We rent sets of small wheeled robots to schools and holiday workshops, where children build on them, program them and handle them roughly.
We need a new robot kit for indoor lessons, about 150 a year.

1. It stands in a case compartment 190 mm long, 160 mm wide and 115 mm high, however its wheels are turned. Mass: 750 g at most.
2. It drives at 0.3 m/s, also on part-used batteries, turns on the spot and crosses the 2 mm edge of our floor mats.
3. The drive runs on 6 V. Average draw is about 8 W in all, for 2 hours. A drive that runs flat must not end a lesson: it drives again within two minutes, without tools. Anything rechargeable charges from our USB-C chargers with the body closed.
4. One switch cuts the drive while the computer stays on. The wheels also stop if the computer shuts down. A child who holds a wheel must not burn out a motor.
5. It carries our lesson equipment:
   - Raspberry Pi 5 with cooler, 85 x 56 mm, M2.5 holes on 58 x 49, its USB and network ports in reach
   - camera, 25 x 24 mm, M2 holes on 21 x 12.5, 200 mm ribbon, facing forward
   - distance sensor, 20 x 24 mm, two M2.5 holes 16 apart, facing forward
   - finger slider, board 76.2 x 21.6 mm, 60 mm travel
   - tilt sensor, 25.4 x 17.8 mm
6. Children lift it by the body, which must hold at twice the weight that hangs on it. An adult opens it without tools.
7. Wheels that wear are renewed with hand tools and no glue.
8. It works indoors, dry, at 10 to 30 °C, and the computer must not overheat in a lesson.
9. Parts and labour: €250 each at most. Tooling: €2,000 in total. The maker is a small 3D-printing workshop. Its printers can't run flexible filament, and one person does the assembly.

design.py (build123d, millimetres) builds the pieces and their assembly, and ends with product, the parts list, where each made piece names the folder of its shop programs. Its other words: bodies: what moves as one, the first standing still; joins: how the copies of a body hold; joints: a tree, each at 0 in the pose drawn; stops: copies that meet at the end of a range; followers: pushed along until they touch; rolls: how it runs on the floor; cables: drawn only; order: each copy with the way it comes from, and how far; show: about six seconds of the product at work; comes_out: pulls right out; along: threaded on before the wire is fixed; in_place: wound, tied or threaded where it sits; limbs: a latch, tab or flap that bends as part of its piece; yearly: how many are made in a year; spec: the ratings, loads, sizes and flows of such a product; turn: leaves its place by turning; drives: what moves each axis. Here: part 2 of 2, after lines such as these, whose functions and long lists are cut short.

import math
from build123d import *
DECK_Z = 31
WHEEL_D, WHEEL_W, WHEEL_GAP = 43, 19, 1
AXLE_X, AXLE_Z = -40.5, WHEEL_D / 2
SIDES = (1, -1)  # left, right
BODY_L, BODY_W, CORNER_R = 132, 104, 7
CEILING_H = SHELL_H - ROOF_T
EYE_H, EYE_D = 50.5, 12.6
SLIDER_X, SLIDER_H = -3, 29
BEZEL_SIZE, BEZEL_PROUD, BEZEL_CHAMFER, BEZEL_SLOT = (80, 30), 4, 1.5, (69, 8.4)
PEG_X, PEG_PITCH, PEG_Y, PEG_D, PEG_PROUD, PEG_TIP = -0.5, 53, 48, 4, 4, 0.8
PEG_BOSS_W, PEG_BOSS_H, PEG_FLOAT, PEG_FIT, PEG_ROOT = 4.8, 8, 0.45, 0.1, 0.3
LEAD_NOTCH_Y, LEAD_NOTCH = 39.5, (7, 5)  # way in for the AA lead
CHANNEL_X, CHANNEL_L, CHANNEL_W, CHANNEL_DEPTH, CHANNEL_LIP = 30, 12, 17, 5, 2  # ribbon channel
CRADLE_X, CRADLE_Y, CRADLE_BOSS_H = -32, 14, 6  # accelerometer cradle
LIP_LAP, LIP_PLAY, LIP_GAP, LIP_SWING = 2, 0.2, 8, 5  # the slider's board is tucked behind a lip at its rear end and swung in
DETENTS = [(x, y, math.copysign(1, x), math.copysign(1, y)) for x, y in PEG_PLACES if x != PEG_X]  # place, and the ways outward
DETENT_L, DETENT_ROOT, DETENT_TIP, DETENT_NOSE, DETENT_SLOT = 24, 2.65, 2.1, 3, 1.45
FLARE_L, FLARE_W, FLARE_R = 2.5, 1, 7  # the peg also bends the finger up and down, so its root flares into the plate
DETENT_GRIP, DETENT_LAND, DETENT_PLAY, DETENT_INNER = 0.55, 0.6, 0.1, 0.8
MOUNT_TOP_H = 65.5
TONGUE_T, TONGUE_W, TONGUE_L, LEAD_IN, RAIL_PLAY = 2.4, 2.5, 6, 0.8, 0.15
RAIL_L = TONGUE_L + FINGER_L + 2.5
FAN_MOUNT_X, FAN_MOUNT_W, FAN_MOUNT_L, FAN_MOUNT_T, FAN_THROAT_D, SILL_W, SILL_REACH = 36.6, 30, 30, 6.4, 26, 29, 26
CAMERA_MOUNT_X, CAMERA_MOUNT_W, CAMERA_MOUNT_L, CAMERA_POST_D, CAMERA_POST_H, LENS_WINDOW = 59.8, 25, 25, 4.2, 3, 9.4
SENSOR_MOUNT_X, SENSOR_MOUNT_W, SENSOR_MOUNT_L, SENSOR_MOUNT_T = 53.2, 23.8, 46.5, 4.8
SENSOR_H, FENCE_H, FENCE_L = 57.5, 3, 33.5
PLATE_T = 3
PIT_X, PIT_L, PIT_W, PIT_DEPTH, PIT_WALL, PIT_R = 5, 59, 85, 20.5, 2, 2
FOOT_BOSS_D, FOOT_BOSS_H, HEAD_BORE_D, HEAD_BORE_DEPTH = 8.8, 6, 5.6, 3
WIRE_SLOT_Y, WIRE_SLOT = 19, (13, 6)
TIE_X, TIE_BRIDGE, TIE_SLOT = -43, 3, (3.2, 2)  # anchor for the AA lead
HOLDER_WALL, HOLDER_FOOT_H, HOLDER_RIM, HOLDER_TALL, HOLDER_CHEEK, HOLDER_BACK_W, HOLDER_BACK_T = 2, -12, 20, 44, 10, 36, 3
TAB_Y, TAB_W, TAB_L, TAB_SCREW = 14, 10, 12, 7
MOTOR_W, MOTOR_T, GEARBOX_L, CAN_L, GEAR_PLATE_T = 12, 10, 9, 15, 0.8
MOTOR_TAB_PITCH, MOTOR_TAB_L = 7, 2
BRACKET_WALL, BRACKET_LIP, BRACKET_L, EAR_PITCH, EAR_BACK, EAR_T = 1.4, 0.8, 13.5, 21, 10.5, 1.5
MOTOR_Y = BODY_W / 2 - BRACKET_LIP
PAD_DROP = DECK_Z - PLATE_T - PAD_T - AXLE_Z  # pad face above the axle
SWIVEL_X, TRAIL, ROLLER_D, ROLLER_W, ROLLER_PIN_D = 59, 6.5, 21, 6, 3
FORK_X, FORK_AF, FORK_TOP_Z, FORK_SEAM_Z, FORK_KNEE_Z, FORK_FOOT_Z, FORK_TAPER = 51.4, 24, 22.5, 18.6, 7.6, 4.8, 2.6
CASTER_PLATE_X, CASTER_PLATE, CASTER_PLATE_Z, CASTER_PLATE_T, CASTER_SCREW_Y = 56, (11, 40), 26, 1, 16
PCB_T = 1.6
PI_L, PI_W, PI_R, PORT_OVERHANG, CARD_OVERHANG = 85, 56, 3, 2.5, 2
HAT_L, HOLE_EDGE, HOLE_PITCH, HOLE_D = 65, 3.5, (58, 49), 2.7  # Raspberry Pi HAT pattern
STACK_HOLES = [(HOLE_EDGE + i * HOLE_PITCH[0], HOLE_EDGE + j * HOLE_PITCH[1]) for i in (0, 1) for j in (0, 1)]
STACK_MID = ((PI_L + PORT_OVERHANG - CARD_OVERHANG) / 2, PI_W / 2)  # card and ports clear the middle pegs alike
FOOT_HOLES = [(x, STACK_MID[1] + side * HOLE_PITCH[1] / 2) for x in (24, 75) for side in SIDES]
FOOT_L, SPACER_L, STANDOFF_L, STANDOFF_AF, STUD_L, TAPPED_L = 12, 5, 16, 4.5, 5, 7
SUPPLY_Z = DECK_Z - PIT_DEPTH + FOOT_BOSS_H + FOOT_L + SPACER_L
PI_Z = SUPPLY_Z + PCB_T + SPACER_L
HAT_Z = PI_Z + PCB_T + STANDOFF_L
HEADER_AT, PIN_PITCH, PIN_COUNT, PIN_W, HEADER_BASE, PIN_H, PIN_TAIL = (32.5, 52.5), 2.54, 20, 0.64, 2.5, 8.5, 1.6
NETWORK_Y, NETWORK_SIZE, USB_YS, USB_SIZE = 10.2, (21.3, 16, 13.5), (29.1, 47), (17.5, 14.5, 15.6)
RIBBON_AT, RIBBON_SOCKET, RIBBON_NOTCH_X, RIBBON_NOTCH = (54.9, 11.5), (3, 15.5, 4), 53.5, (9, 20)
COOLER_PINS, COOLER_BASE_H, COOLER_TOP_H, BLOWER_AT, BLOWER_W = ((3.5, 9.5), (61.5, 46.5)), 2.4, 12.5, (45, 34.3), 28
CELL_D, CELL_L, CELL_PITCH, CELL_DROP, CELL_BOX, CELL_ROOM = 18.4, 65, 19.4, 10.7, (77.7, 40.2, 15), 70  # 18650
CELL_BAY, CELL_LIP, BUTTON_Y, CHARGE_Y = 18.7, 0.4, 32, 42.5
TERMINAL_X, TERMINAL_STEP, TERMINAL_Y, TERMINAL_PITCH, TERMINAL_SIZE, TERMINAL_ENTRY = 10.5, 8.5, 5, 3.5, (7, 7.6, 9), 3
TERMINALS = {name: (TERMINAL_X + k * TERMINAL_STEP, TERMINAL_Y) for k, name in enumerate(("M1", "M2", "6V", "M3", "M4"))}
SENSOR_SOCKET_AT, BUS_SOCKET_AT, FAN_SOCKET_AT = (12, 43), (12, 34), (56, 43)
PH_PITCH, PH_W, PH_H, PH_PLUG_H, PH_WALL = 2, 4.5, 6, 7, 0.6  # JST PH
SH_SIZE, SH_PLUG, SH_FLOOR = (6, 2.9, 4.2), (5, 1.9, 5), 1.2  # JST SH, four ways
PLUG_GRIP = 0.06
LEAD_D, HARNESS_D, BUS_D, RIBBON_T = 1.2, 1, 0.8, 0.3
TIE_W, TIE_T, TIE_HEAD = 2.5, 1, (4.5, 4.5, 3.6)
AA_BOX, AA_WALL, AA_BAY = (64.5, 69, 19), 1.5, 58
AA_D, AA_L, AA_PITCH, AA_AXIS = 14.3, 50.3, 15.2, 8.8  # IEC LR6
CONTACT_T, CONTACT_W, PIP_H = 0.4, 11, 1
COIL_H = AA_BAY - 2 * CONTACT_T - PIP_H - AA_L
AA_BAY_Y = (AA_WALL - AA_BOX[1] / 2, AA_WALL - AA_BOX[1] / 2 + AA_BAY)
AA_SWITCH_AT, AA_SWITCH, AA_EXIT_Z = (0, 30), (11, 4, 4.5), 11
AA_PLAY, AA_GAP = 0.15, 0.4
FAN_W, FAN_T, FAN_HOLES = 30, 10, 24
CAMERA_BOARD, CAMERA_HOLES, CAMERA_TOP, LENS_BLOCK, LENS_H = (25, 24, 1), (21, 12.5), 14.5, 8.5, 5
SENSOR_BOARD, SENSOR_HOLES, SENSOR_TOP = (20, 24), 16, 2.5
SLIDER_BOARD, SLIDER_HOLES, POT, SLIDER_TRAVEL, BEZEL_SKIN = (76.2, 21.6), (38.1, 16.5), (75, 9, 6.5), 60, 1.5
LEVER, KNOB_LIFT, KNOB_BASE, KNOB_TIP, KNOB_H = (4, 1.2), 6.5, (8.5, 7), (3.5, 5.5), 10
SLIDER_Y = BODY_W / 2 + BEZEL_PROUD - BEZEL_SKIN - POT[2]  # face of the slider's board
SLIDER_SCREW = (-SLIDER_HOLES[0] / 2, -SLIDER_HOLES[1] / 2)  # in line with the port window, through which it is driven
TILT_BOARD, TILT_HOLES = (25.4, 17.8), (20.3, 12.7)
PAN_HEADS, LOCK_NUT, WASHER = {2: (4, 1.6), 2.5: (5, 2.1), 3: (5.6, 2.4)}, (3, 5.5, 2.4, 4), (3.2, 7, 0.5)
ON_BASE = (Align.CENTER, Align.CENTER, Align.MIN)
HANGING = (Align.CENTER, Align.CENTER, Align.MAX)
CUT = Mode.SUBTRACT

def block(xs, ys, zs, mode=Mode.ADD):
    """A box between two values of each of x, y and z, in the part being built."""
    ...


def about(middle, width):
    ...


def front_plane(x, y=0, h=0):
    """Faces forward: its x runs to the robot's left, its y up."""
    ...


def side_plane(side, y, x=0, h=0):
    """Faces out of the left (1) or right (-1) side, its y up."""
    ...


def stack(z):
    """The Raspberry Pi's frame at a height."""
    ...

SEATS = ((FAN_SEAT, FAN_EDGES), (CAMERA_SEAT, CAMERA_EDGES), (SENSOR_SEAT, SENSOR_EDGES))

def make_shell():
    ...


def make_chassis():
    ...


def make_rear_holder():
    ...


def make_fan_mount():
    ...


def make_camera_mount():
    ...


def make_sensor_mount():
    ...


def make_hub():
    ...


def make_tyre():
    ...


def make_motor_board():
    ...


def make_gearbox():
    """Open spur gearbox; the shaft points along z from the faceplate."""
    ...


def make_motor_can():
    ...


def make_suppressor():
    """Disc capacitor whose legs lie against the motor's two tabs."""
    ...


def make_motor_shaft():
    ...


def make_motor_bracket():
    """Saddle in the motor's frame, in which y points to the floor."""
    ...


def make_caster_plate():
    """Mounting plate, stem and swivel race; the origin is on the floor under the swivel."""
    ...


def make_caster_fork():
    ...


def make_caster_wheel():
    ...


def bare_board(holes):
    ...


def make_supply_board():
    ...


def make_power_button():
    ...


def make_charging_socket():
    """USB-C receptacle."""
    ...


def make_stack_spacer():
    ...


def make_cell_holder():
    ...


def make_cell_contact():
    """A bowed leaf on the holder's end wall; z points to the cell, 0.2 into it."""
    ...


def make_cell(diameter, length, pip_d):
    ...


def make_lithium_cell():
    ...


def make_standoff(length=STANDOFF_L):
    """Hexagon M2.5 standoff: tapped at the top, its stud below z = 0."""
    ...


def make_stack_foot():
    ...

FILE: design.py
def make_computer():
    outline = bare_board(STACK_HOLES + list(COOLER_PINS))
    with BuildPart() as board:
        extrude(outline, PCB_T)
        with Locations((0, 0, PCB_T)):
            for at, size in (((33, 23), (17, 17, COOLER_BASE_H)), ((33, 39), (14.5, 10, 1)), ((58, 35), (12, 12, 1.2)), ((12.5, 41), (10.5, 13, 1.6)), ((11, 15), (6, 6, 1)),  # processor, memory, I/O chip, radio, regulator
                             ((11.2, 2.7), (9, 7.4, 3.2)), ((25.8, 2.7), (6.5, 7.4, 3)), ((39.2, 2.7), (6.5, 7.4, 3))):  # power and display sockets
                with Locations(at):
                    Box(*size, align=ON_BASE)
            with Locations(RIBBON_AT, (RIBBON_AT[0] - 6.2, RIBBON_AT[1])):
                Box(*RIBBON_SOCKET, align=ON_BASE)
        block((1.5, 13.5), about(PI_W / 2, 12), (-1.4, 0))  # card socket
        block((-CARD_OVERHANG, 1.5), about(PI_W / 2, 11), (-1.2, -0.2))  # microSD card
        with Locations(HEADER_AT), GridLocations(PIN_PITCH, PIN_PITCH, PIN_COUNT, 2):
            Box(1, 1, PIN_TAIL, align=HANGING)  # soldered tails of the header
    return board.part


def make_network_socket():
    length, width, height = NETWORK_SIZE
    with BuildPart() as socket:
        block((-length, 0), about(0, width), (0, height))
        with BuildSketch(front_plane(0)):
            for w, low, high in ((11.8, 4.5, 11.8), (6.3, 2.8, 4.5), (4, 1.3, 2.8)):  # RJ45
                with Locations((0, (low + high) / 2)):
                    Rectangle(w, high - low)
        extrude(amount=-15, mode=CUT)
    return socket.part


def make_usb_socket():
    length, width, height = USB_SIZE
    with BuildPart() as socket:
        block((-length, 0), about(0, width), (0, height))
        with BuildSketch(front_plane(0, 0, height / 2 + 0.2)), GridLocations(0, 8.5, 1, 2):
            Rectangle(12.5, 5.1)  # USB type A
            with Locations((0, 1.1)):
                Rectangle(11.1, 1.8, mode=CUT)
        extrude(amount=-9, mode=CUT)
    return socket.part


def make_pin_header():
    with BuildPart() as header:
        Box(PIN_COUNT * PIN_PITCH, 2 * PIN_PITCH, HEADER_BASE, align=ON_BASE)
        with GridLocations(PIN_PITCH, PIN_PITCH, PIN_COUNT, 2):
            Box(PIN_W, PIN_W, PIN_H, align=ON_BASE)
    return header.part


def make_header_socket():
    with BuildPart() as socket:
        Box(PIN_COUNT * PIN_PITCH, 2 * PIN_PITCH, STANDOFF_L - HEADER_BASE, align=ON_BASE)
        with GridLocations(PIN_PITCH, PIN_PITCH, PIN_COUNT, 2):
            Box(PIN_W + 0.2, PIN_W + 0.2, PIN_H - HEADER_BASE + 0.5, align=ON_BASE, mode=CUT)
    return socket.part


def make_cooler():
    """Active cooler: base plate, fins, blower and two sprung push pins."""
    with BuildPart() as cooler:
        with BuildSketch(Plane.XY.offset(COOLER_BASE_H)):
            Polygon((1, 7.2), (44, 7.2), (44, 19.8), (63.8, 19.8), (63.8, 48.8), (1, 48.8), align=None)
        extrude(amount=1.5)
        with BuildSketch(Plane.XY.offset(COOLER_BASE_H)):
            with Locations((18, 29)), GridLocations(0, 3, 1, 13):
                Rectangle(22, 1)
            with Locations(BLOWER_AT):
                RectangleRounded(BLOWER_W, BLOWER_W, 5)
        extrude(amount=COOLER_TOP_H - COOLER_BASE_H)
        with BuildSketch(Plane.XY.offset(COOLER_TOP_H)), Locations(BLOWER_AT):
            Circle(11)
            Circle(6, mode=CUT)
            with PolarLocations(8.5, 15):
                Rectangle(7, 0.6, rotation=25, mode=CUT)
        extrude(amount=-7, mode=CUT)
        with Locations([(x, y, -PCB_T) for x, y in COOLER_PINS]):
            Cylinder(HOLE_D / 2, 9, align=ON_BASE)
            Cylinder(1.8, 1.5, align=HANGING)
    return cooler.part


def make_terminal():
    """Two-way screw terminal; the wires enter from -y."""
    width, depth, height = TERMINAL_SIZE
    with BuildPart() as terminal:
        Box(*TERMINAL_SIZE, align=ON_BASE)
        chamfer(terminal.edges().filter_by(Axis.X).group_by(Axis.Z)[-1], 1.5)
        with GridLocations(TERMINAL_PITCH, 0, 2, 1):
            block(about(0, 2.4), (-depth / 2, 0), about(TERMINAL_ENTRY, 2.6), CUT)
            with Locations((0, 0, height)):
                Cylinder(1.4, 1, align=HANGING, mode=CUT)
                Box(0.6, 2.6, 1.7, align=HANGING, mode=CUT)
    return terminal.part


def ph_length(ways):
    return (ways + 1) * PH_PITCH


def make_ph_socket(ways):
    """JST PH header with its keyway; the plug comes down z."""
    with BuildPart() as socket:
        Box(ph_length(ways), PH_W, PH_H, align=ON_BASE)
        block(about(0, ph_length(ways) - 2 * PH_WALL), about(0, PH_W - 2 * PH_WALL), (1, PH_H), CUT)
        block(about(0, (ways - 1) * PH_PITCH), (0, PH_W), (2, PH_H), CUT)
    return socket.part


def make_ph_plug(ways):
    with BuildPart() as plug:
        block(about(0, ph_length(ways) - 2 * PH_WALL + PLUG_GRIP), about(0, PH_W - 2 * PH_WALL + PLUG_GRIP), (1, 1 + PH_PLUG_H))
        block(about(0, (ways - 1) * PH_PITCH - 0.2), (0, PH_W / 2), (2.2, 1 + PH_PLUG_H))
        block(about(0, ph_length(ways)), about(0, PH_W), (PH_H + 1, 1 + PH_PLUG_H))
    return plug.part


def make_sh_socket():
    with BuildPart() as socket:
        Box(*SH_SIZE, align=ON_BASE)
        with Locations((0, 0, SH_FLOOR)):
            Box(*SH_PLUG, align=ON_BASE, mode=CUT)
    return socket.part


def make_sh_plug():
    with BuildPart() as plug:
        with Locations((0, 0, SH_FLOOR)):
            Box(SH_PLUG[0] + PLUG_GRIP, SH_PLUG[1] + PLUG_GRIP, SH_PLUG[2], align=ON_BASE)
        block(about(0, SH_SIZE[0]), about(0, SH_PLUG[1]), (SH_FLOOR + SH_PLUG[2] - 1, SH_FLOOR + SH_PLUG[2]))
    return plug.part


# ======== Bought units: AA box. x runs across the cells, y along them, z from the switch's face to the lid.

def make_aa_case():
    width, length, depth = AA_BOX
    with BuildPart() as case:
        with BuildSketch():
            RectangleRounded(width, length, AA_WALL)
        extrude(amount=depth - AA_WALL)
        block(about(0, width - 2 * AA_WALL), AA_BAY_Y, (AA_WALL, depth), CUT)
        block(about(0, width - 2 * AA_WALL), (AA_BAY_Y[1] + 1, length / 2 - AA_WALL), (AA_WALL, depth), CUT)
        with Locations((0, sum(AA_BAY_Y) / 2, AA_WALL)), GridLocations(AA_PITCH, 0, 3, 1):
            Box(AA_PITCH - AA_D - 2 * AA_PLAY, 36, AA_AXIS, align=ON_BASE)
        with GridLocations(3 * AA_PITCH, 0, 2, 1):
            block(about(0, 2), (AA_BAY_Y[1], AA_BAY_Y[1] + 1), about(AA_AXIS, CONTACT_T), CUT)
        with Locations(AA_SWITCH_AT):
            Box(6.5, 3.2, AA_WALL, align=ON_BASE, mode=CUT)
        with BuildSketch(front_plane(width / 2, AA_SWITCH_AT[1], AA_EXIT_Z)):
            SlotOverall(5.6, 2.6, rotation=90)
        extrude(amount=-AA_WALL, mode=CUT)
    return case.part


def make_aa_lid():
    width, length, depth = AA_BOX
    with BuildPart() as lid:
        with BuildSketch(Plane.XY.offset(depth - AA_WALL)):
            RectangleRounded(width, length, AA_WALL)
        extrude(amount=AA_WALL)
        with Locations((0, sum(AA_BAY_Y) / 2, depth - AA_WALL)), GridLocations(0, 24, 1, 2):
            Box(width - 2 * AA_WALL, 1.2, depth - AA_WALL - AA_AXIS - AA_D / 2 - AA_PLAY, align=HANGING)
    return lid.part


def make_aa_switch():
    with BuildPart() as switch:
        with Locations((0, 0, AA_WALL)):
            Box(*AA_SWITCH, align=ON_BASE)
            with GridLocations(6, 0, 2, 1):
                Box(0.5, 1.2, AA_SWITCH[2] + 2.5, align=ON_BASE)
        block((0, 3), about(0, 3), (-1.5, AA_WALL))
    return switch.part


def make_aa_contact(coils, pips):
    """A contact plate with a conical spring at each x of coils and a pip at each x of pips; a single one has a solder tag."""
    places = coils + pips
    with BuildPart() as contact:
        block((min(places) - CONTACT_W / 2, max(places) + CONTACT_W / 2), about(0, CONTACT_W), (0, CONTACT_T))
        for x in coils:
            with Locations((x, 0, CONTACT_T)):
                Cone(4.5, 2.5, COIL_H + 0.3, align=ON_BASE)
                Cone(4, 2, COIL_H + 0.3, align=ON_BASE, mode=CUT)
        for x in pips:
            with Locations((x, 0, CONTACT_T)):
                Cone(2.5, 2, PIP_H, align=ON_BASE)
                Cone(2.1, 1.8, PIP_H - CONTACT_T, align=ON_BASE, mode=CUT)
        if len(places) == 1:
            Box(2, CONTACT_T, 3.5, align=HANGING)
    return contact.part


def make_aa_cell():
    return make_cell(AA_D, AA_L, 5.1)


# ======== Bought units: in the shell

def make_fan():
    hub_r, tip_r = 7.5, FAN_W / 2 - 1.6
    with BuildPart() as fan:
        with Locations((0, 0, FAN_T / 2 + 0.7)), PolarLocations(10, 7):
            Box(6.4, 8, 0.6, rotation=(45, 0, 0))  # blades
        Cylinder(tip_r, FAN_T, align=ON_BASE, mode=Mode.INTERSECT)
        Cylinder(hub_r, FAN_T - 0.5, align=ON_BASE)
        with BuildSketch():
            RectangleRounded(FAN_W, FAN_W, 2.5)
            Circle(tip_r + 0.6, mode=CUT)
            with GridLocations(FAN_HOLES, FAN_HOLES, 2, 2):
                Circle(1.6, mode=CUT)
        extrude(amount=FAN_T)
        with PolarLocations(10.5, 4):
            Box(8, 1.6, 1.5, align=ON_BASE)  # struts
    return fan.part


def make_camera():
    """The board's face is z = 0 and the lens looks along z."""
    width, height, thick = CAMERA_BOARD
    with BuildPart() as camera:
        with BuildSketch():
            with Locations((0, CAMERA_TOP - height / 2)):
                RectangleRounded(width, height, 2)
            with Locations((0, CAMERA_HOLES[1] / 2)), GridLocations(*CAMERA_HOLES, 2, 2):
                Circle(1.1, mode=CUT)
        extrude(amount=-thick)
        Box(LENS_BLOCK, LENS_BLOCK, LENS_H, align=ON_BASE)
        Cylinder(3.4, LENS_H + 1, align=ON_BASE)
        with Locations((0, 0, LENS_H + 1)):
            Cone(1, 2.2, 0.6, align=HANGING, mode=CUT)
        block(about(0, 20), (CAMERA_TOP - height, CAMERA_TOP - height + 5.5), (-thick - 2.5, -thick))  # ribbon socket
    return camera.part


def make_distance_sensor():
    """The origin lies between its two holes."""
    width, height = SENSOR_BOARD
    with BuildPart() as sensor:
        with BuildSketch():
            with Locations((0, SENSOR_TOP - height / 2)):
                RectangleRounded(width, height, 1)
            with GridLocations(SENSOR_HOLES, 0, 2, 1):
                Circle(HOLE_D / 2, mode=CUT)
        extrude(amount=PCB_T)
        with Locations((0, 0, PCB_T)):
            with Locations((0, -1)):
                Box(4.9, 2.5, 1.6, align=ON_BASE)  # laser and receiver
            with Locations((-1.5, -6), (3, -6)):
                Box(2.9, 2.4, 1.1, align=ON_BASE)
            with Locations((-6, -6), (7, -6), (-6, -10), (0.5, -10), (7, -10)), GridLocations(1.4, 0, 2, 1):
                Box(0.8, 1.8, 0.6, align=ON_BASE)
            with Locations((0, -13.7)), GridLocations(PH_PITCH, 0, 6, 1):
                Box(0.5, 3.6, 0.6, align=ON_BASE)  # the socket's legs
    return sensor.part


def make_slider_board():
    with BuildPart() as board:
        with BuildSketch():
            RectangleRounded(*SLIDER_BOARD, 2.5)
            with GridLocations(*SLIDER_HOLES, 2, 2):
                Circle(HOLE_D / 2, mode=CUT)
        extrude(amount=-PCB_T)
        Box(*POT, align=ON_BASE)
        with Locations((0, 0, POT[2])):
            Box(SLIDER_TRAVEL + LEVER[0], LEVER[1] + 0.2, 4, align=HANGING, mode=CUT)
            with GridLocations(BEZEL_SLOT[0] - 2.4, 0, 2, 1):
                Cylinder(0.8, 2, align=HANGING, mode=CUT)
        with Locations((0, 0, -PCB_T)), GridLocations(15, 0, 4, 1):
            Box(3.5, 3.5, 0.8, align=HANGING)  # four LEDs
    return board.part


def make_slider_lever():
    with BuildPart() as lever:
        block(about(0, LEVER[0]), about(0, LEVER[1]), (POT[2] - 4, POT[2] + KNOB_LIFT + KNOB_H / 2))
    return lever.part


def make_slider_knob():
    with BuildPart() as knob:
        for z, size in ((0, KNOB_BASE), (KNOB_H, KNOB_TIP)):
            with BuildSketch(Plane.XY.offset(z)):
                RectangleRounded(*size, 0.6)
        loft()
        Box(*LEVER, KNOB_H / 2, align=ON_BASE, mode=CUT)
    return knob.part


def make_accelerometer():
    with BuildPart() as board:
        with BuildSketch():
            RectangleRounded(*TILT_BOARD, 2.5)
            with GridLocations(*TILT_HOLES, 2, 2):
                Circle(HOLE_D / 2, mode=CUT)
        extrude(amount=PCB_T)
        Box(3, 3, PCB_T + 1, align=ON_BASE)
    return board.part


# ======== Fasteners

def make_screw(d, length):
    """Pan-head screw with a cross recess."""
    head_d, head_h = PAN_HEADS[d]
    with BuildPart() as screw:
        Cylinder(head_d / 2, head_h, align=ON_BASE)
        fillet(screw.edges().sort_by(Axis.Z)[-1], head_h / 2)
        Cylinder(d / 2, length, align=HANGING)
        chamfer(screw.edges().sort_by(Axis.Z)[0], 0.12 * d)
        with BuildSketch(Plane.XY.offset(head_h)):
            Rectangle(head_d / 2, d / 4)
            Rectangle(d / 4, head_d / 2)
        extrude(amount=-head_h / 2, mode=CUT)
    return screw.part


def make_lock_nut():
    d, flats, hexagon_h, height = LOCK_NUT
    with BuildPart() as nut:
        with BuildSketch():
            RegularPolygon(flats / 2, 6, major_radius=False)
        extrude(amount=hexagon_h)
        Cylinder(flats / 2 - 0.15, height, align=ON_BASE)  # collar with the nylon ring
        Hole(d / 2)
    return nut.part


def make_washer():
    with BuildPart() as washer:
        Cylinder(WASHER[1] / 2, WASHER[2], align=ON_BASE)
        Hole(WASHER[0] / 2)
    return washer.part


def make_cable_tie():
    """Drawn tight round the chassis plate and the AA lead, its tail cut off; z = 0 is the deck."""
    with BuildPart() as tie:
        with BuildSketch(Plane.YZ), Locations((0, (LEAD_D - PLATE_T) / 2)):
            RectangleRounded(TIE_BRIDGE + 2 * TIE_T, PLATE_T + LEAD_D + 2 * TIE_T, TIE_T)
            Rectangle(TIE_BRIDGE, PLATE_T + LEAD_D, mode=CUT)
        extrude(amount=TIE_W / 2, both=True)
        with Locations((0, 0, LEAD_D)):
            Box(*TIE_HEAD, align=ON_BASE)
    return tie.part


# ======== Where things stand

def frame(origin, x_dir, z_dir):
    return Location(Plane(origin, x_dir=x_dir, z_dir=z_dir))


def grid(pitch_x, pitch_y):
    return [(i * pitch_x / 2, j * pitch_y / 2) for i in SIDES for j in SIDES]


FLIP = Rot(180, 0, 0)
DECK = Pos(0, 0, DECK_Z)
MOTORS = [frame((AXLE_X, side * MOTOR_Y, AXLE_Z), (side, 0, 0), (0, side, 0)) for side in SIDES]
WHEEL_Y = BODY_W / 2 + WHEEL_GAP + WHEEL_W / 2
CASTER = Pos(SWIVEL_X, 0, 0)
SUPPLY, SUPPLY_TOP, PI, PI_TOP, HAT, HAT_TOP = (stack(z + top) for z in (SUPPLY_Z, PI_Z, HAT_Z) for top in (0, PCB_T))
CELLS = [SUPPLY * Pos(*STACK_MID, -CELL_DROP) * frame((0, side * CELL_PITCH / 2, 0), (0, 1, 0), (side, 0, 0)) for side in SIDES]
HAT_SENSOR, HAT_BUS, HAT_FAN = (HAT_TOP * Pos(at) for at in (SENSOR_SOCKET_AT, BUS_SOCKET_AT, FAN_SOCKET_AT))
HOLDER = Pos(-BODY_L / 2, 0, DECK_Z + HOLDER_FOOT_H)
AA = HOLDER * Location(front_plane(-AA_GAP - AA_BOX[2], 0, HOLDER_WALL + AA_BOX[1] / 2))
FAN_MOUNT, CAMERA_MOUNT, SENSOR_MOUNT = (DECK * Location(seat) for seat, _ in SEATS)
FAN = FAN_MOUNT * Pos(0, EYE_H - MOUNT_TOP_H, FAN_MOUNT_T)
CAMERA = CAMERA_MOUNT * Pos(0, EYE_H - MOUNT_TOP_H, TONGUE_T + CAMERA_POST_H) * Rot(0, 180, 0)
SENSOR = SENSOR_MOUNT * Pos(0, SENSOR_H - MOUNT_TOP_H, SENSOR_MOUNT_T)
SENSOR_SOCKET = SENSOR * frame((0, SENSOR_TOP - SENSOR_BOARD[1] + PH_H, PCB_T + PH_W / 2), (1, 0, 0), (0, -1, 0))
SLIDER = DECK * Location(side_plane(1, SLIDER_Y, SLIDER_X, SLIDER_H))
SLIDER_SOCKET = SLIDER * frame((SLIDER_BOARD[0] / 2 - SH_SIZE[2], 0, -PCB_T - SH_SIZE[1] / 2), (0, 1, 0), (1, 0, 0))
TILT = DECK * Pos(CRADLE_X, CRADLE_Y, CEILING_H - CRADLE_BOSS_H) * FLIP
TILT_SOCKETS = [TILT * frame((side * (TILT_BOARD[0] / 2 - SH_SIZE[2]), 0, PCB_T + SH_SIZE[1] / 2), (0, 1, 0), (side, 0, 0)) for side in SIDES]


def aa_end(column, top):
    """On the lower or upper end wall of the AA bay, looking at the cells; column counts cell pitches from the middle."""
    return AA * frame((column * AA_PITCH, AA_BAY_Y[top], AA_AXIS), (1, 0, 0), (0, -1 if top else 1, 0))


if __name__ == "__main__":
    hub, tyre, gearbox, can, shaft, bracket = make_hub(), make_tyre(), make_gearbox(), make_motor_can(), make_motor_shaft(), make_motor_bracket()
    screw_6, screw_8, fan_screw, camera_screw, caster_screw = (make_screw(*size) for size in ((2.5, 6), (2.5, 8), (2.5, 16), (2, 5), (3, 16)))
    washer, caster_nut = make_washer(), make_lock_nut()
    foot, spacer, standoff, usb_socket, terminal = make_stack_foot(), make_stack_spacer(), make_standoff(), make_usb_socket(), make_terminal()
    lithium_cell, cell_contact, aa_cell = make_lithium_cell(), make_cell_contact(), make_aa_cell()
    aa_bridge, sh_socket, sh_plug = make_aa_contact([-AA_PITCH / 2], [AA_PITCH / 2]), make_sh_socket(), make_sh_plug()
    caster_bolts = [Pos(CASTER_PLATE_X, side * CASTER_SCREW_Y) for side in SIDES]
    assembly = Compound(children=[
        DECK * make_chassis(),  # Chassis-1
        DECK * make_shell(),  # Shell-1
        *[at * gearbox for at in MOTORS],  # Gearbox
        *[at * can for at in MOTORS],  # Motor can
        *[at * shaft for at in MOTORS],  # Motor shaft
        *[at * Pos(0, 0, -GEARBOX_L - CAN_L - 1.5) * make_suppressor() for at in MOTORS],  # Suppression capacitor
        *[at * bracket for at in MOTORS],  # Motor bracket
        *[at * frame((side * EAR_PITCH / 2, EAR_T - PAD_DROP, -EAR_BACK), (1, 0, 0), (0, 1, 0)) * screw_6 for at in MOTORS for side in SIDES],  # Bracket screw
        *[at * Pos(0, 0, BRACKET_LIP + WHEEL_GAP) * hub for at in MOTORS],  # Hub
        *[frame((AXLE_X, side * WHEEL_Y, AXLE_Z), (1, 0, 0), (0, -1, 0)) * tyre for side in SIDES],  # Tyre
        CASTER * make_caster_plate(),  # Caster plate-1
        CASTER * make_caster_fork(),  # Caster fork-1
        CASTER * Pos(-TRAIL, 0, ROLLER_D / 2) * Rot(90, 0, 0) * make_caster_wheel(),  # Caster wheel-1
        *[at * Pos(0, 0, CASTER_PLATE_Z) * FLIP * caster_screw for at in caster_bolts],  # Caster screw
        *[at * DECK * washer for at in caster_bolts],  # Caster washer
        *[at * DECK * Pos(0, 0, WASHER[2]) * caster_nut for at in caster_bolts],  # Caster nut
        SUPPLY * make_supply_board(),  # Supply board-1
        SUPPLY * Pos(STACK_MID) * make_cell_holder(),  # Cell holder-1
        *[at * turn * Pos(0, 0, -CELL_ROOM / 2) * cell_contact for at in CELLS for turn in (Rot(), FLIP)],  # Cell contact
        *[at * Pos(0, 0, -CELL_L / 2) * lithium_cell for at in CELLS],  # Lithium cell
        SUPPLY * Pos(0, BUTTON_Y) * make_power_button(),  # Power button-1
        SUPPLY_TOP * Pos(0, CHARGE_Y) * make_charging_socket(),  # Charging socket-1
        *[at * spacer for at in [SUPPLY_TOP * Pos(hole) for hole in STACK_HOLES] + [SUPPLY * Pos(hole) * FLIP for hole in FOOT_HOLES]],  # Stack spacer
        *[SUPPLY * Pos(*at, -SPACER_L) * FLIP * foot for at in FOOT_HOLES],  # Stack foot
        *[stack(DECK_Z - PIT_DEPTH + HEAD_BORE_DEPTH) * Pos(at) * FLIP * screw_8 for at in FOOT_HOLES],  # Floor screw
        PI * make_computer(),  # Computer-1
        PI_TOP * Pos(PI_L + PORT_OVERHANG, NETWORK_Y) * make_network_socket(),  # Network socket-1
        *[PI_TOP * Pos(PI_L + PORT_OVERHANG, y) * usb_socket for y in USB_YS],  # USB socket
        PI_TOP * Pos(HEADER_AT) * make_pin_header(),  # Pin header-1
        PI_TOP * make_cooler(),  # Cooler-1
        *[PI_TOP * Pos(at) * standoff for at in STACK_HOLES],  # Standoff
        HAT * make_motor_board(),  # Motor board-1
        PI_TOP * Pos(*HEADER_AT, HEADER_BASE) * make_header_socket(),  # Header socket-1
        *[HAT_TOP * Pos(at) * terminal for at in TERMINALS.values()],  # Terminal
        *[at * make_ph_socket(4) for at in (HAT_SENSOR, HAT_BUS)],  # Harness socket
        *[at * make_ph_plug(4) for at in (HAT_SENSOR, HAT_BUS)],  # Harness plug
        HAT_FAN * make_ph_socket(2),  # Fan socket-1
        HAT_FAN * make_ph_plug(2),  # Fan plug-1
        *[HAT_TOP * Pos(at) * screw_6 for at in STACK_HOLES],  # Board screw
        HOLDER * make_rear_holder(),  # Rear holder-1
        *[DECK * Pos(TAB_SCREW - BODY_L / 2, side * TAB_Y) * screw_8 for side in SIDES],  # Holder screw
        AA * make_aa_case(),  # AA case-1
        AA * make_aa_lid(),  # AA lid-1
        AA * Pos(AA_SWITCH_AT) * make_aa_switch(),  # AA switch-1
        *[aa_end(*at) * aa_bridge for at in ((-1, 0), (0, 1), (1, 0))],  # AA bridge contact
        aa_end(-1.5, 1) * make_aa_contact([], [0]),  # AA plus contact-1
        aa_end(1.5, 1) * make_aa_contact([0], []),  # AA minus contact-1
        *[aa_end(k - 1.5, k % 2) * Pos(0, 0, CONTACT_T + COIL_H) * aa_cell for k in range(4)],  # AA cell
        DECK * Pos(TIE_X, 0) * make_cable_tie(),  # Cable tie-1
        FAN_MOUNT * make_fan_mount(),  # Fan mount-1
        FAN * make_fan(),  # Fan-1
        *[FAN * Pos(*at, FAN_T) * fan_screw for at in grid(FAN_HOLES, FAN_HOLES)],  # Fan screw
        CAMERA_MOUNT * make_camera_mount(),  # Camera mount-1
        CAMERA * make_camera(),  # Camera-1
        *[CAMERA * Pos(x, y + CAMERA_HOLES[1] / 2, -CAMERA_BOARD[2]) * FLIP * camera_screw for x, y in grid(*CAMERA_HOLES)],  # Camera screw
        SENSOR_MOUNT * make_sensor_mount(),  # Sensor mount-1
        SENSOR * make_distance_sensor(),  # Distance sensor-1
        SENSOR_SOCKET * make_ph_socket(6),  # Sensor socket-1
        SENSOR_SOCKET * make_ph_plug(6),  # Sensor plug-1
        *[SENSOR * Pos(side * SENSOR_HOLES / 2, 0, PCB_T) * screw_6 for side in SIDES],  # Sensor screw
        SLIDER * make_slider_board(),  # Slider board-1
        SLIDER_SOCKET * sh_socket,  # Slider socket-1
        SLIDER * make_slider_lever(),  # Slider lever-1
        SLIDER * Pos(0, 0, POT[2] + KNOB_LIFT) * make_slider_knob(),  # Slider knob-1
        SLIDER * Pos(*SLIDER_SCREW, -PCB_T) * FLIP * screw_8,  # Slider screw-1
        TILT * make_accelerometer(),  # Accelerometer-1
        *[at * sh_socket for at in TILT_SOCKETS],  # Accelerometer socket
        *[TILT * Pos(*at, PCB_T) * screw_8 for at in grid(*TILT_HOLES)[::3]],  # Accelerometer screw
        *[at * sh_plug for at in (*TILT_SOCKETS, SLIDER_SOCKET)],  # Bus plug
    ])


# ======== The product

def point(place, *at):
    return [round(v, 2) for v in (place * Pos(*at)).position]


def thread(male, d, pitch, start, end):
    return {"male": male, "d": d, "pitch": pitch, "from": [0, 0, start], "to": [0, 0, end]}


def printed(folder, finish="#f3f1ec plastic"):
    return {"folder": folder, "material": "PLA", "finish": finish}


def bought(name, material, finish, grams, **more):
    return {"bought": name, "material": material, "finish": finish, "grams": grams, **more}


def forming_screw(d, length, pitch, grams, finish="zinc steel"):
    """A machine screw that forms its own thread in a printed pilot hole."""
    return bought(f"pan-head screw M{d} x {length}, self-threading in plastic", "steel", finish, grams, threads=[thread(True, d, -pitch, 0, -length)])


def standoff_unit(length, grams):
    return bought(f"hexagon standoff M2.5 x {length}, male-female", "brass", "brass", grams, threads=[thread(True, 2.5, 0.45, 0, -STUD_L), thread(False, 2.5, 0.45, length, length - TAPPED_L)])


def copies(name, count):
    return [f"{name}-{k + 1}" for k in range(count)]


def put(names, way=None, travel=30):
    return {"put": names, **({"from": way, "travel": travel} if way else {})}


def wire(d, colour, *points):
    """points: (body, place, direction); the direction may be left off."""
    return {"d": d, "finish": f"{colour} plastic", "through": [list(p) for p in points]}


UP, DOWN, FORE, AFT, LEFT, RIGHT = [0, 0, 1], [0, 0, -1], [1, 0, 0], [-1, 0, 0], [0, 1, 0], [0, -1, 0]
GEARMOTOR = "N20 gear motor 6 V, 100:1, 220 rpm, 0.7 A stall"

CASTOR = "swivel castor, 21 mm wheel, plate fixing"
UPS = "UPS supply module for two 18650 cells, 5 V 5 A, USB-C charger, cell protection and thermistor"
COMPUTER = "Raspberry Pi 5 computer 2 GB, 5 V 6 W, with active cooler and 32 GB card"
AA_HOLDER = "battery box 4 x AA, 6 V, with lid and slide switch"
RANGER = "VL53L1X time-of-flight distance sensor module, 3.3 V, I2C"
FADER = "slide potentiometer module, 60 mm travel, with four RGB LEDs and knob, 3.3 V, I2C"
TILT_SENSOR = "LIS3DH accelerometer module, 3.3 V, I2C"
BLACK, IVORY = "black plastic", "#ece8dc plastic"

PLUG_TOP, BUS_PLUG_TOP = 1 + PH_PLUG_H, SH_FLOOR + SH_PLUG[2]
ROOF_Z, RIBBON_X, SHELL_LIFT = DECK_Z + CEILING_H, point(PI_TOP, *RIBBON_AT)[0], 70


def into_terminal(name, pole):
    """The last two points of a lead that ends in a terminal of the motor board."""
    x, y = TERMINALS[name]
    return [("frame", point(HAT_TOP, x + pole * TERMINAL_PITCH / 2, y - back, TERMINAL_ENTRY), FORE) for back in (8, 0)]


def motor_lead(index, pole, colour):
    side = SIDES[index]
    x, y, z = point(MOTORS[index], pole * MOTOR_TAB_PITCH / 2, 0, -GEARBOX_L - CAN_L - MOTOR_TAB_L)
    return wire(LEAD_D, colour, ("frame", [x, y, z], [0, -side, 0]), ("frame", [x, side * WIRE_SLOT_Y, DECK_Z - PLATE_T], UP), ("frame", [x, side * WIRE_SLOT_Y, DECK_Z + 6], UP),
                *into_terminal(("M1", "M4")[index], pole))


def supply_lead(pole, colour, start):
    """Between the notch and the tie it lies in a loose loop on the deck, which pays out as the box is lifted from its holder."""
    x, y, z = point(AA, AA_BOX[0] / 2, AA_SWITCH_AT[1], AA_EXIT_Z + pole * 1.3)
    lane, sill, half = LEAD_NOTCH_Y - pole * 1.3, DECK_Z + LEAD_NOTCH[1] / 2, pole * LEAD_D / 2
    return wire(LEAD_D, colour, ("frame", point(AA, *start), LEFT), ("frame", [x, y - AA_WALL, z], LEFT), ("frame", [x, y, z], LEFT), ("frame", [x, lane, z - lane + y], DOWN), ("frame", [x, lane, sill + 7], DOWN),
                ("frame", [-BODY_L / 2, lane, sill], FORE), ("frame", [-59.5 - half, 33, sill + 1], RIGHT), ("frame", [-61 - half, -36, sill + 1], RIGHT), ("frame", [-56, -41 - half, sill + 1], FORE),
                ("frame", [-51 + half, -36, sill + 1], LEFT), ("frame", [-51 + half, -6, sill], LEFT), *[("frame", [end, -half, DECK_Z + LEAD_D / 2], FORE) for end in about(TIE_X, TIE_HEAD[0] + LEAD_D)],
                ("frame", [-34, 5 - 2 * half, sill + 12], [0, 0.4, 0.9]), *into_terminal("6V", -pole))


def sensor_wire(k, pin, way, colour):
    """Its slack hangs in the nose."""
    x, y, z = point(SENSOR_SOCKET, pin * PH_PITCH, 0, PLUG_TOP)
    level, end, lane = z - 6 - k * 1.3, point(HAT_SENSOR, way * PH_PITCH, 0, PLUG_TOP), (k - 1.5) * 1.3
    return wire(HARNESS_D, colour, ("shell", [x, y, z], DOWN), ("shell", [x - 1, y - 6, level], RIGHT), ("shell", [x - 1, 13, level], RIGHT), ("shell", [x - 10, 1 + lane, 46 + lane], [-0.5, -0.3, -0.8]),
                ("frame", [44, 8, 36 + lane], LEFT), ("frame", [41, 25, 36 + lane], LEFT), ("frame", [39, end[1], 48], UP), ("frame", [39, end[1], 68], UP), ("frame", [end[0] + 9, end[1], 79], AFT), ("frame", end, DOWN))


def fan_wire(pole, colour):
    """Its slack hangs in the nose, below the fan's draught."""
    start, end = point(FAN, 8 + pole * 0.6, -FAN_W / 2, 1.5), point(HAT_FAN, -pole * PH_PITCH / 2, 0, PLUG_TOP)
    x, y, z = start
    return wire(HARNESS_D, colour, ("shell", start, DOWN), ("shell", [x, y, z - 5], DOWN), ("frame", [x + 6, y - 17, 46], [0.6, 0, -0.8]), ("frame", [x + 12, y - 8, 37 + pole * 0.6], [0, 0.95, -0.3]),
                ("frame", [x, y + 2, 35 + pole * 0.6], [-0.8, 0.6, 0]), ("frame", [x - 9, y + 16, 48], UP),
                ("frame", [x - 9, y + 16, 68], UP), ("frame", [end[0] + 8, end[1] + 3, 77], [-0.9, -0.4, 0]), ("frame", end, DOWN))


def bus_wires(k, colour):
    """One core of each of the two four-wire cables: motor board to accelerometer, and on to the slider."""
    way = k - 1.5
    front, rear, slider = (point(socket, sign * way, 0, BUS_PLUG_TOP) for socket, sign in ((TILT_SOCKETS[0], -1), (TILT_SOCKETS[1], 1), (SLIDER_SOCKET, 1)))
    start = point(HAT_BUS, way * PH_PITCH, 0, PLUG_TOP)
    return [wire(BUS_D, colour, ("frame", start, UP), ("frame", [start[0], 15, 78 - way], RIGHT), ("frame", [8 - way, -8, 82 - way], RIGHT), ("frame", [21, -18 - way, 85 - way], FORE),
                 ("shell", [34 + way, 0, 86], LEFT), ("shell", [front[0] + 40, *front[1:]], AFT), ("shell", front, AFT)),
            wire(BUS_D, colour, ("shell", rear, AFT), ("shell", [-57, 18 - way, 80], [0, 0.6, -0.8]), ("shell", [-55, 37, 65 + way], [0, 0.8, -0.6]), ("shell", slider, FORE))]


ON_MOUNTS = ["Fan mount-1", "Fan-1", *copies("Fan screw", 4), "Camera mount-1", "Camera-1", *copies("Camera screw", 4), "Sensor mount-1", "Distance sensor-1", "Sensor socket-1", "Sensor plug-1", *copies("Sensor screw", 2)]
ON_WALLS = ["Slider board-1", "Slider socket-1", "Slider screw-1", "Accelerometer-1", *copies("Accelerometer socket", 2), *copies("Accelerometer screw", 2), *copies("Bus plug", 3)]
SOLDERED = {
    "Motor board-1": ["Header socket-1", *copies("Terminal", 5), *copies("Harness socket", 2), "Fan socket-1"],
    "Supply board-1": ["Cell holder-1", "Power button-1", "Charging socket-1", *copies("Stack spacer", 8)],
    "Computer-1": ["Network socket-1", *copies("USB socket", 2), "Pin header-1"],
    **{f"Motor can-{k}": [f"Suppression capacitor-{k}"] for k in (1, 2)},
    "Distance sensor-1": ["Sensor socket-1"],
    "Slider board-1": ["Slider socket-1"],
    "Accelerometer-1": copies("Accelerometer socket", 2),
}
WHEELS = (("left wheel", 1), ("right wheel", 2))
DETENT_SWING = round(math.degrees((DETENT_GRIP + DETENT_PLAY) / (DETENT_L - FLARE_L)), 1)


def detent(k, x, y, fore, side):
    """One spring finger of the chassis, in the chassis' own coordinates; it swings away from its peg, about the end of its flare."""
    margin = DETENT_SLOT / 4
    face, root = x + fore * (PEG_D / 2 + PEG_FLOAT), y - side * (DETENT_L - FLARE_L)
    xs, ys = sorted((x + fore * (DETENT_INNER + margin), face + fore * (DETENT_ROOT + margin))), sorted((root, y + side * (DETENT_NOSE / 2 + margin)))
    return {"name": f"detent {k}", "of": "Chassis-1", "box": [[xs[0], ys[0], -PLATE_T - margin], [xs[1], ys[1], margin]],
            "at": [face + fore * DETENT_ROOT / 2, root, -PLATE_T / 2], "axis": [0, 0, -fore * side], "range": [0, DETENT_SWING]}


DETENT_LIMBS = [detent(k, *place) for k, place in enumerate(DETENTS, 1)]

product = {
    "name": "Wheeled robot",
    "yearly": 150,
    "pieces": {
        "Chassis": printed("chassis", "#5a1f9a plastic"),
        "Shell": printed("shell"),
        "Rear holder": printed("rear_holder", "#5a1f9a plastic"),
        "Fan mount": printed("fan_mount"),
        "Camera mount": printed("camera_mount"),
        "Sensor mount": printed("sensor_mount"),
        "Hub": printed("hub"),
        "Tyre": {"folder": "tyre", "material": "rubber NR", "finish": "black rubber"},
        "Motor board": {"folder": "motor_board", "material": "FR4", "finish": "#1d3f8f plastic"},
        "Gearbox": bought(GEARMOTOR, "brass", "brass", 3.2),
        "Motor can": bought(GEARMOTOR, "steel", "zinc steel", 5.6),
        "Motor shaft": bought(GEARMOTOR, "steel", "steel", 1.2),
        "Suppression capacitor": bought("ceramic disc capacitor 100 nF 50 V", "ceramic", "#c9822f plastic", 0.1),
        "Motor bracket": bought("saddle bracket for N20 gearmotor", "ABS", BLACK, 1.2),
        "Caster plate": bought(CASTOR, "steel", "zinc steel", 5),
        "Caster fork": bought(CASTOR, "PA6", "#1c1c1e plastic", 5),
        "Caster wheel": bought(CASTOR, "PA6", "#1c1c1e plastic", 2.5),
        "Supply board": bought(UPS, "FR4", "#16241c plastic", 22),
        "Cell holder": bought(UPS, "PA6", BLACK, 12),
        "Cell contact": bought(UPS, "stainless spring steel 301", "nickel", 0.3, flexible=True),
        "Power button": bought(UPS, "PA6", BLACK, 0.4),
        "Charging socket": bought(UPS, "stainless steel 304", "nickel", 0.6),
        "Stack spacer": bought(UPS, "brass", "brass", 0.6, threads=[thread(False, 2.5, 0.45, SPACER_L, 0)]),
        "Lithium cell": {"bought": "CELL 18650", "finish": "#2aa0b8 plastic", "grams": 46},
        "Stack foot": standoff_unit(FOOT_L, 1.7),
        "Standoff": standoff_unit(STANDOFF_L, 2.3),
        "Computer": bought(COMPUTER, "FR4", "#1f7a3d plastic", 26),
        "Network socket": bought(COMPUTER, "steel", "nickel", 6),
        "USB socket": bought(COMPUTER, "steel", "nickel", 5),
        "Pin header": bought(COMPUTER, "PBT-GF30", BLACK, 3),
        "Cooler": bought(COMPUTER, "aluminium", "aluminium", 22),
        "Header socket": bought("header socket 2 x 20, 2.54 mm, 13.5 mm tall", "PBT-GF30", BLACK, 5),
        "Terminal": bought("screw terminal, 2 ways, 3.5 mm, 10 A", "PA6", "#2f8f4e plastic", 1.2),
        "Harness socket": bought("JST PH connector, 4 ways", "PA6", IVORY, 0.3),
        "Harness plug": bought("JST PH connector, 4 ways", "PA6", "white plastic", 0.2),
        "Fan socket": bought("JST PH connector, 2 ways", "PA6", IVORY, 0.2),
        "Fan plug": bought("JST PH connector, 2 ways", "PA6", "white plastic", 0.1),
        "Bus plug": bought("JST SH plug, 4 ways", "PA6", "white plastic", 0.1),
        "AA case": bought(AA_HOLDER, "ABS", BLACK, 15),
        "AA lid": bought(AA_HOLDER, "ABS", BLACK, 7),
        "AA switch": bought(AA_HOLDER, "PA6", "dark grey plastic", 0.6),
        "AA bridge contact": bought(AA_HOLDER, "spring steel", "nickel", 1.2, flexible=True),
        "AA plus contact": bought(AA_HOLDER, "spring steel", "nickel", 0.4, flexible=True),
        "AA minus contact": bought(AA_HOLDER, "spring steel", "nickel", 0.7, flexible=True),
        "AA cell": {"bought": "CELL AA", "grams": 23},
        "Fan": bought("fan 30 x 30 x 10, 5 V 0.6 W", "PBT-GF30", BLACK, 8),
        "Camera": bought("Raspberry Pi NoIR camera module, 3.3 V", "FR4", "#141414 plastic", 3),
        "Distance sensor": bought(RANGER, "FR4", "#141414 plastic", 2),
        "Sensor socket": bought(RANGER, "PA6", IVORY, 0.5),
        "Sensor plug": bought("JST PH plug, 6 ways", "PA6", "white plastic", 0.3),
        "Slider board": bought(FADER, "FR4", "#141414 plastic", 14),
        "Slider socket": bought(FADER, "PA6", IVORY, 0.1),
        "Slider lever": bought(FADER, "steel", "nickel", 0.6),
        "Slider knob": bought(FADER, "ABS", BLACK, 0.4),
        "Accelerometer": bought(TILT_SENSOR, "FR4", "#141414 plastic", 1.5),
        "Accelerometer socket": bought(TILT_SENSOR, "PA6", IVORY, 0.1),
        "Bracket screw": forming_screw(2.5, 6, 0.45, 0.5),
        "Sensor screw": forming_screw(2.5, 6, 0.45, 0.5, "blackened steel"),
        "Slider screw": forming_screw(2.5, 8, 0.45, 0.6),
        "Accelerometer screw": forming_screw(2.5, 8, 0.45, 0.6),
        "Holder screw": forming_screw(2.5, 8, 0.45, 0.6),
        "Fan screw": forming_screw(2.5, 16, 0.45, 0.9),
        "Camera screw": forming_screw(2, 5, 0.4, 0.2),
        "Floor screw": {"bought": "ISO7045 M2.5x8"},
        "Board screw": {"bought": "ISO7045 M2.5x6"},
        "Caster screw": {"bought": "ISO7045 M3x16"},
        "Caster washer": {"bought": "ISO7089 M3"},
        "Caster nut": {"bought": "ISO10511 M3"},
        "Cable tie": bought("cable tie 100 x 2.5", "PA6", BLACK, 0.2, flexible=True),
    },
    "bodies": {
        "frame": ["Chassis-1"],
        **{name: [f"Motor shaft-{k}", f"Hub-{k}", f"Tyre-{k}"] for name, k in WHEELS},
        "caster fork": ["Caster fork-1"],
        "caster wheel": ["Caster wheel-1"],
        "shell": ["Shell-1", *ON_MOUNTS, *ON_WALLS],
        "slider": ["Slider lever-1", "Slider knob-1"],
    },
    "joins": [
        # The hub grips its shaft by two crush ribs and a flat; the tyre is stretched over its band and keyed; plugs hold by friction
        *[[f"Hub-{k}", other, "press"] for _, k in WHEELS for other in (f"Motor shaft-{k}", f"Tyre-{k}")],
        *[[cell, "Cell holder-1", "snap"] for cell in copies("Lithium cell", 2)],
        *[[plug, socket, "press"] for plug, socket in zip(copies("Bus plug", 3), (*copies("Accelerometer socket", 2), "Slider socket-1"))],
        *[[f"{name} plug-{k}", f"{name} socket-{k}", "press"] for name, k in (("Sensor", 1), ("Harness", 1), ("Harness", 2), ("Fan", 1))],
        *[[part, board, "solder"] for board, parts in SOLDERED.items() for part in parts],
        *[[f"{name} mount-1", "Shell-1", "snap"] for name in ("Fan", "Camera", "Sensor")],
        ["AA case-1", "Rear holder-1", "snap"],
        ["Cable tie-1", "Chassis-1", "tie"],
    ],
    "joints": [
        *[{"name": name, "type": "hinge", "on": "frame", "moves": name, "at": [AXLE_X, side * WHEEL_Y, AXLE_Z], "axis": LEFT} for (name, _), side in zip(WHEELS, SIDES)],
        {"name": "caster swivel", "type": "hinge", "on": "frame", "moves": "caster fork", "at": [SWIVEL_X, 0, FORK_TOP_Z], "axis": UP},
        {"name": "caster wheel", "type": "hinge", "on": "caster fork", "moves": "caster wheel", "at": [SWIVEL_X - TRAIL, 0, ROLLER_D / 2], "axis": LEFT},
        # The pegs push their detents aside and guide the first 7 mm; from there a hand lifts the shell, as far as its leads reach
        {"name": "shell", "type": "slide", "on": "frame", "moves": "shell", "at": [0, 0, DECK_Z], "axis": UP, "range": [0, SHELL_LIFT], "comes_out": True},
        {"name": "slider", "type": "slide", "on": "shell", "moves": "slider", "at": point(SLIDER, 0, 0, POT[2]), "axis": FORE, "range": [-SLIDER_TRAVEL / 2, SLIDER_TRAVEL / 2]},
    ],
    "limbs": DETENT_LIMBS,
    "followers": [{"joint": limb["name"], "between": ["Chassis-1", "Shell-1"], "toward": -1} for limb in DETENT_LIMBS],
    "stops": [{"joint": "slider", "at": side * SLIDER_TRAVEL / 2, "between": ["Slider lever-1", "Slider board-1"]} for side in SIDES],
    "drives": [{"joint": name, "by": [f"Gearbox-{k}", f"Motor shaft-{k}"], "rated": 0.03, "peak": 0.134, "speed": 1320, "brake": False} for name, k in WHEELS],
    "rolls": {"along": FORE, "wheels": [["left wheel", "Tyre-1"], ["right wheel", "Tyre-2"], ["caster wheel", "Caster wheel-1"]]},
    # Rails and what hangs on them:
    #   6 V, 1.4 A with both motors stalled: four AA cells > box switch > red and black lead > terminal 6V > resettable 2 A fuse > reverse-polarity MOSFET > two TB6612 bridges (1.2 A a channel).
    #     Left motor (0.19 A at its rated torque, 0.7 A stall): terminal M1. Right motor: terminal M4. Each has a resettable fuse that holds 0.25 A and trips at 0.5 A. M2 and M3 are spare.
    #     The bridges run only while the computer holds GPIO17 high, so the power button, flat lithium cells or a watchdog reset stop both drives; so does the box switch. They have no brake or encoder.
    #   3.3 V, 20 mA: regulator on the motor board, from 6 V > PCA9685 (I2C 0x60) and the bridges' logic.
    #   5 V, 5 A: two 18650 cells > supply board (power button, USB-C charger) > spring pins on header pins 2 and 4 > computer and its blower > pins 6 and 9 > supply board; header > fan socket > fan (0.12 A).
    #   3.3 V, 0.2 A from the computer: header > harness socket 1 > distance sensor (I2C 0x29); harness socket 2 > accelerometer > slider; ribbon > camera.
    # The shell's three plugged leads are 130 to 150 long: with the ribbon slipped from its channel the shell stands on its nose in front of the robot, and is wired there.
    "cables": [
        *[motor_lead(index, pole, colour) for index in (0, 1) for pole, colour in ((1, "red"), (-1, "black"))],
        wire(LEAD_D, "red", ("frame", point(AA, -1.5 * AA_PITCH + 1, AA_BAY_Y[1] + 3, AA_AXIS), LEFT), ("frame", point(AA, -3.3, AA_SWITCH_AT[1], 8), LEFT)),
        supply_lead(1, "red", (3.3, AA_SWITCH_AT[1], 8)),
        supply_lead(-1, "black", (1.5 * AA_PITCH + 1, AA_BAY_Y[1] + 3.3, AA_AXIS)),
        *[sensor_wire(k, *way) for k, way in enumerate(((-2.5, 0.5, "red"), (-1.5, 1.5, "black"), (0.5, -0.5, "yellow"), (1.5, -1.5, "orange")))],
        fan_wire(1, "red"),
        fan_wire(-1, "black"),
        *[core for k, colour in enumerate(("yellow", "blue", "red", "black")) for core in bus_wires(k, colour)],  # Qwiic order: SCL, SDA, 3.3 V, ground
        wire(RIBBON_T, "#c8862a", ("shell", point(CAMERA, 0, CAMERA_TOP - CAMERA_BOARD[1], -2.2), DOWN), ("shell", [48, 0, 68], AFT), ("shell", [44, 0, 73], UP), ("shell", [44, 0, 87], UP),
             *[("shell", [CHANNEL_X + side * CHANNEL_L / 2, 0, ROOF_Z - 2], AFT) for side in SIDES], ("shell", [RIBBON_X + 2, 0, ROOF_Z - 2], AFT), ("shell", [RIBBON_X, -2, ROOF_Z - 3], RIGHT),
             ("frame", [RIBBON_X, -34, ROOF_Z - 4], RIGHT), ("frame", [RIBBON_X, -43, 84], DOWN), ("frame", [RIBBON_X, -34, 74], LEFT), ("frame", [RIBBON_X, -23, 74], LEFT),
             ("frame", point(HAT_TOP, *RIBBON_AT, 4), DOWN), ("frame", point(PI_TOP, *RIBBON_AT, RIBBON_SOCKET[2]), DOWN)),
    ],
    "order": [
        put(["Chassis-1"]),
        put(["Caster plate-1", "Caster fork-1", "Caster wheel-1"], DOWN),
        put(copies("Caster screw", 2), DOWN),
        put(copies("Caster washer", 2), UP),
        put(copies("Caster nut", 2), UP),
        *[step for _, k in WHEELS for step in (put([f"Gearbox-{k}", f"Motor can-{k}", f"Motor shaft-{k}"], DOWN), put([f"Motor bracket-{k}"], DOWN))],
        put(copies("Bracket screw", 4), DOWN),
        put(copies("Suppression capacitor", 2), DOWN),
        *[step for (name, k), out in zip(WHEELS, (LEFT, RIGHT)) for step in ({"group": name, "steps": [put([f"Hub-{k}"]), put([f"Tyre-{k}"], out)]}, put([f"@{name}"], out))],
        {"group": "supply", "steps": [
            put(["Supply board-1", "Cell holder-1", *copies("Cell contact", 4), "Power button-1", "Charging socket-1", *copies("Stack spacer", 8)]),
            put(copies("Stack foot", 4), DOWN),
            put(copies("Lithium cell", 2), DOWN)]},
        put(["@supply"], UP, 40),
        put(copies("Floor screw", 4), DOWN),
        put(["Computer-1", "Network socket-1", *copies("USB socket", 2), "Pin header-1", "Cooler-1"], UP),
        put(copies("Standoff", 4), UP),
        {"group": "motor board", "steps": [put(["Motor board-1"]), put(["Header socket-1"], DOWN), put([*copies("Terminal", 5), *copies("Harness socket", 2), "Fan socket-1"], UP)]},
        put(["@motor board"], UP),  # after the ribbon is latched in the computer
        put(copies("Board screw", 4), UP),
        put(["Rear holder-1"], AFT),
        put(copies("Holder screw", 2), UP),
        {"group": "AA box", "steps": [put(["AA case-1", "AA switch-1", *copies("AA bridge contact", 3), "AA plus contact-1", "AA minus contact-1"]), put(copies("AA cell", 4), FORE), put(["AA lid-1"], FORE)]},
        put(["@AA box"], UP, 80),
        {"put": ["Cable tie-1"], "in_place": "tied"},
        {"group": "shell", "steps": [
            put(["Shell-1"]),
            {"group": "fan", "steps": [put(["Fan mount-1"]), put(["Fan-1"], FORE), put(copies("Fan screw", 4), FORE)]},
            {"put": ["@fan"], "path": [[0, 0, -RAIL_L - 1], [0, 5, 0], [0, 0, -60]]},
            {"group": "camera", "steps": [put(["Camera mount-1"]), put(["Camera-1"], AFT), put(copies("Camera screw", 4), AFT)]},
            put(["@camera"], DOWN, 80),
            put(["Sensor mount-1"], DOWN, 80),
            put(["Distance sensor-1", "Sensor socket-1"], FORE),
            put(copies("Sensor screw", 2), FORE),
            {"put": ["Sensor plug-1"], "path": [[0, 0, -6], [20, 0, 0]]},
            put(["Accelerometer-1", *copies("Accelerometer socket", 2)], DOWN, 80),
            put(copies("Accelerometer screw", 2), DOWN, 80),
            {"put": ["Slider board-1", "Slider socket-1", "Slider lever-1"], "turn": {"at": point(SLIDER, SLIDER_BOARD[0] / 2), "axis": DOWN, "angle": LIP_SWING},
             "path": [[2 * LIP_LAP, -0.3, 0], [0, -25, 0], [0, 0, -60]]},
            put(["Slider screw-1"], RIGHT, BODY_W + 10),
            put(["Slider knob-1"], LEFT),
            *[{"put": [f"Bus plug-{k}"], "path": [[way * 6, 0, 0], [0, -5, 0], [0, 0, -75]]} for k, way in ((1, 1), (2, -1), (3, -1))]]},
        put([*copies("Harness plug", 2), "Fan plug-1"], UP),
        put(["@shell"], UP, SHELL_LIFT),
    ],
    "show": [
        {"move": {"slider": 28}, "seconds": 0.7},
        {"move": {"roll": 270}, "seconds": 2.1},
        {"move": {"caster swivel": 180}, "seconds": 0.8},
        {"move": {"roll": 0, "slider": -28}, "seconds": 2.1},
        {"move": {"caster swivel": 0, "slider": 0}, "seconds": 0.6},
    ],
    # 6 V is the motor rail; the watts are those of both rails, and the hours those of the lithium cells
    "spec": {"grams": 650, "volts": 6, "watts": 8, "run_hours": 2},
}
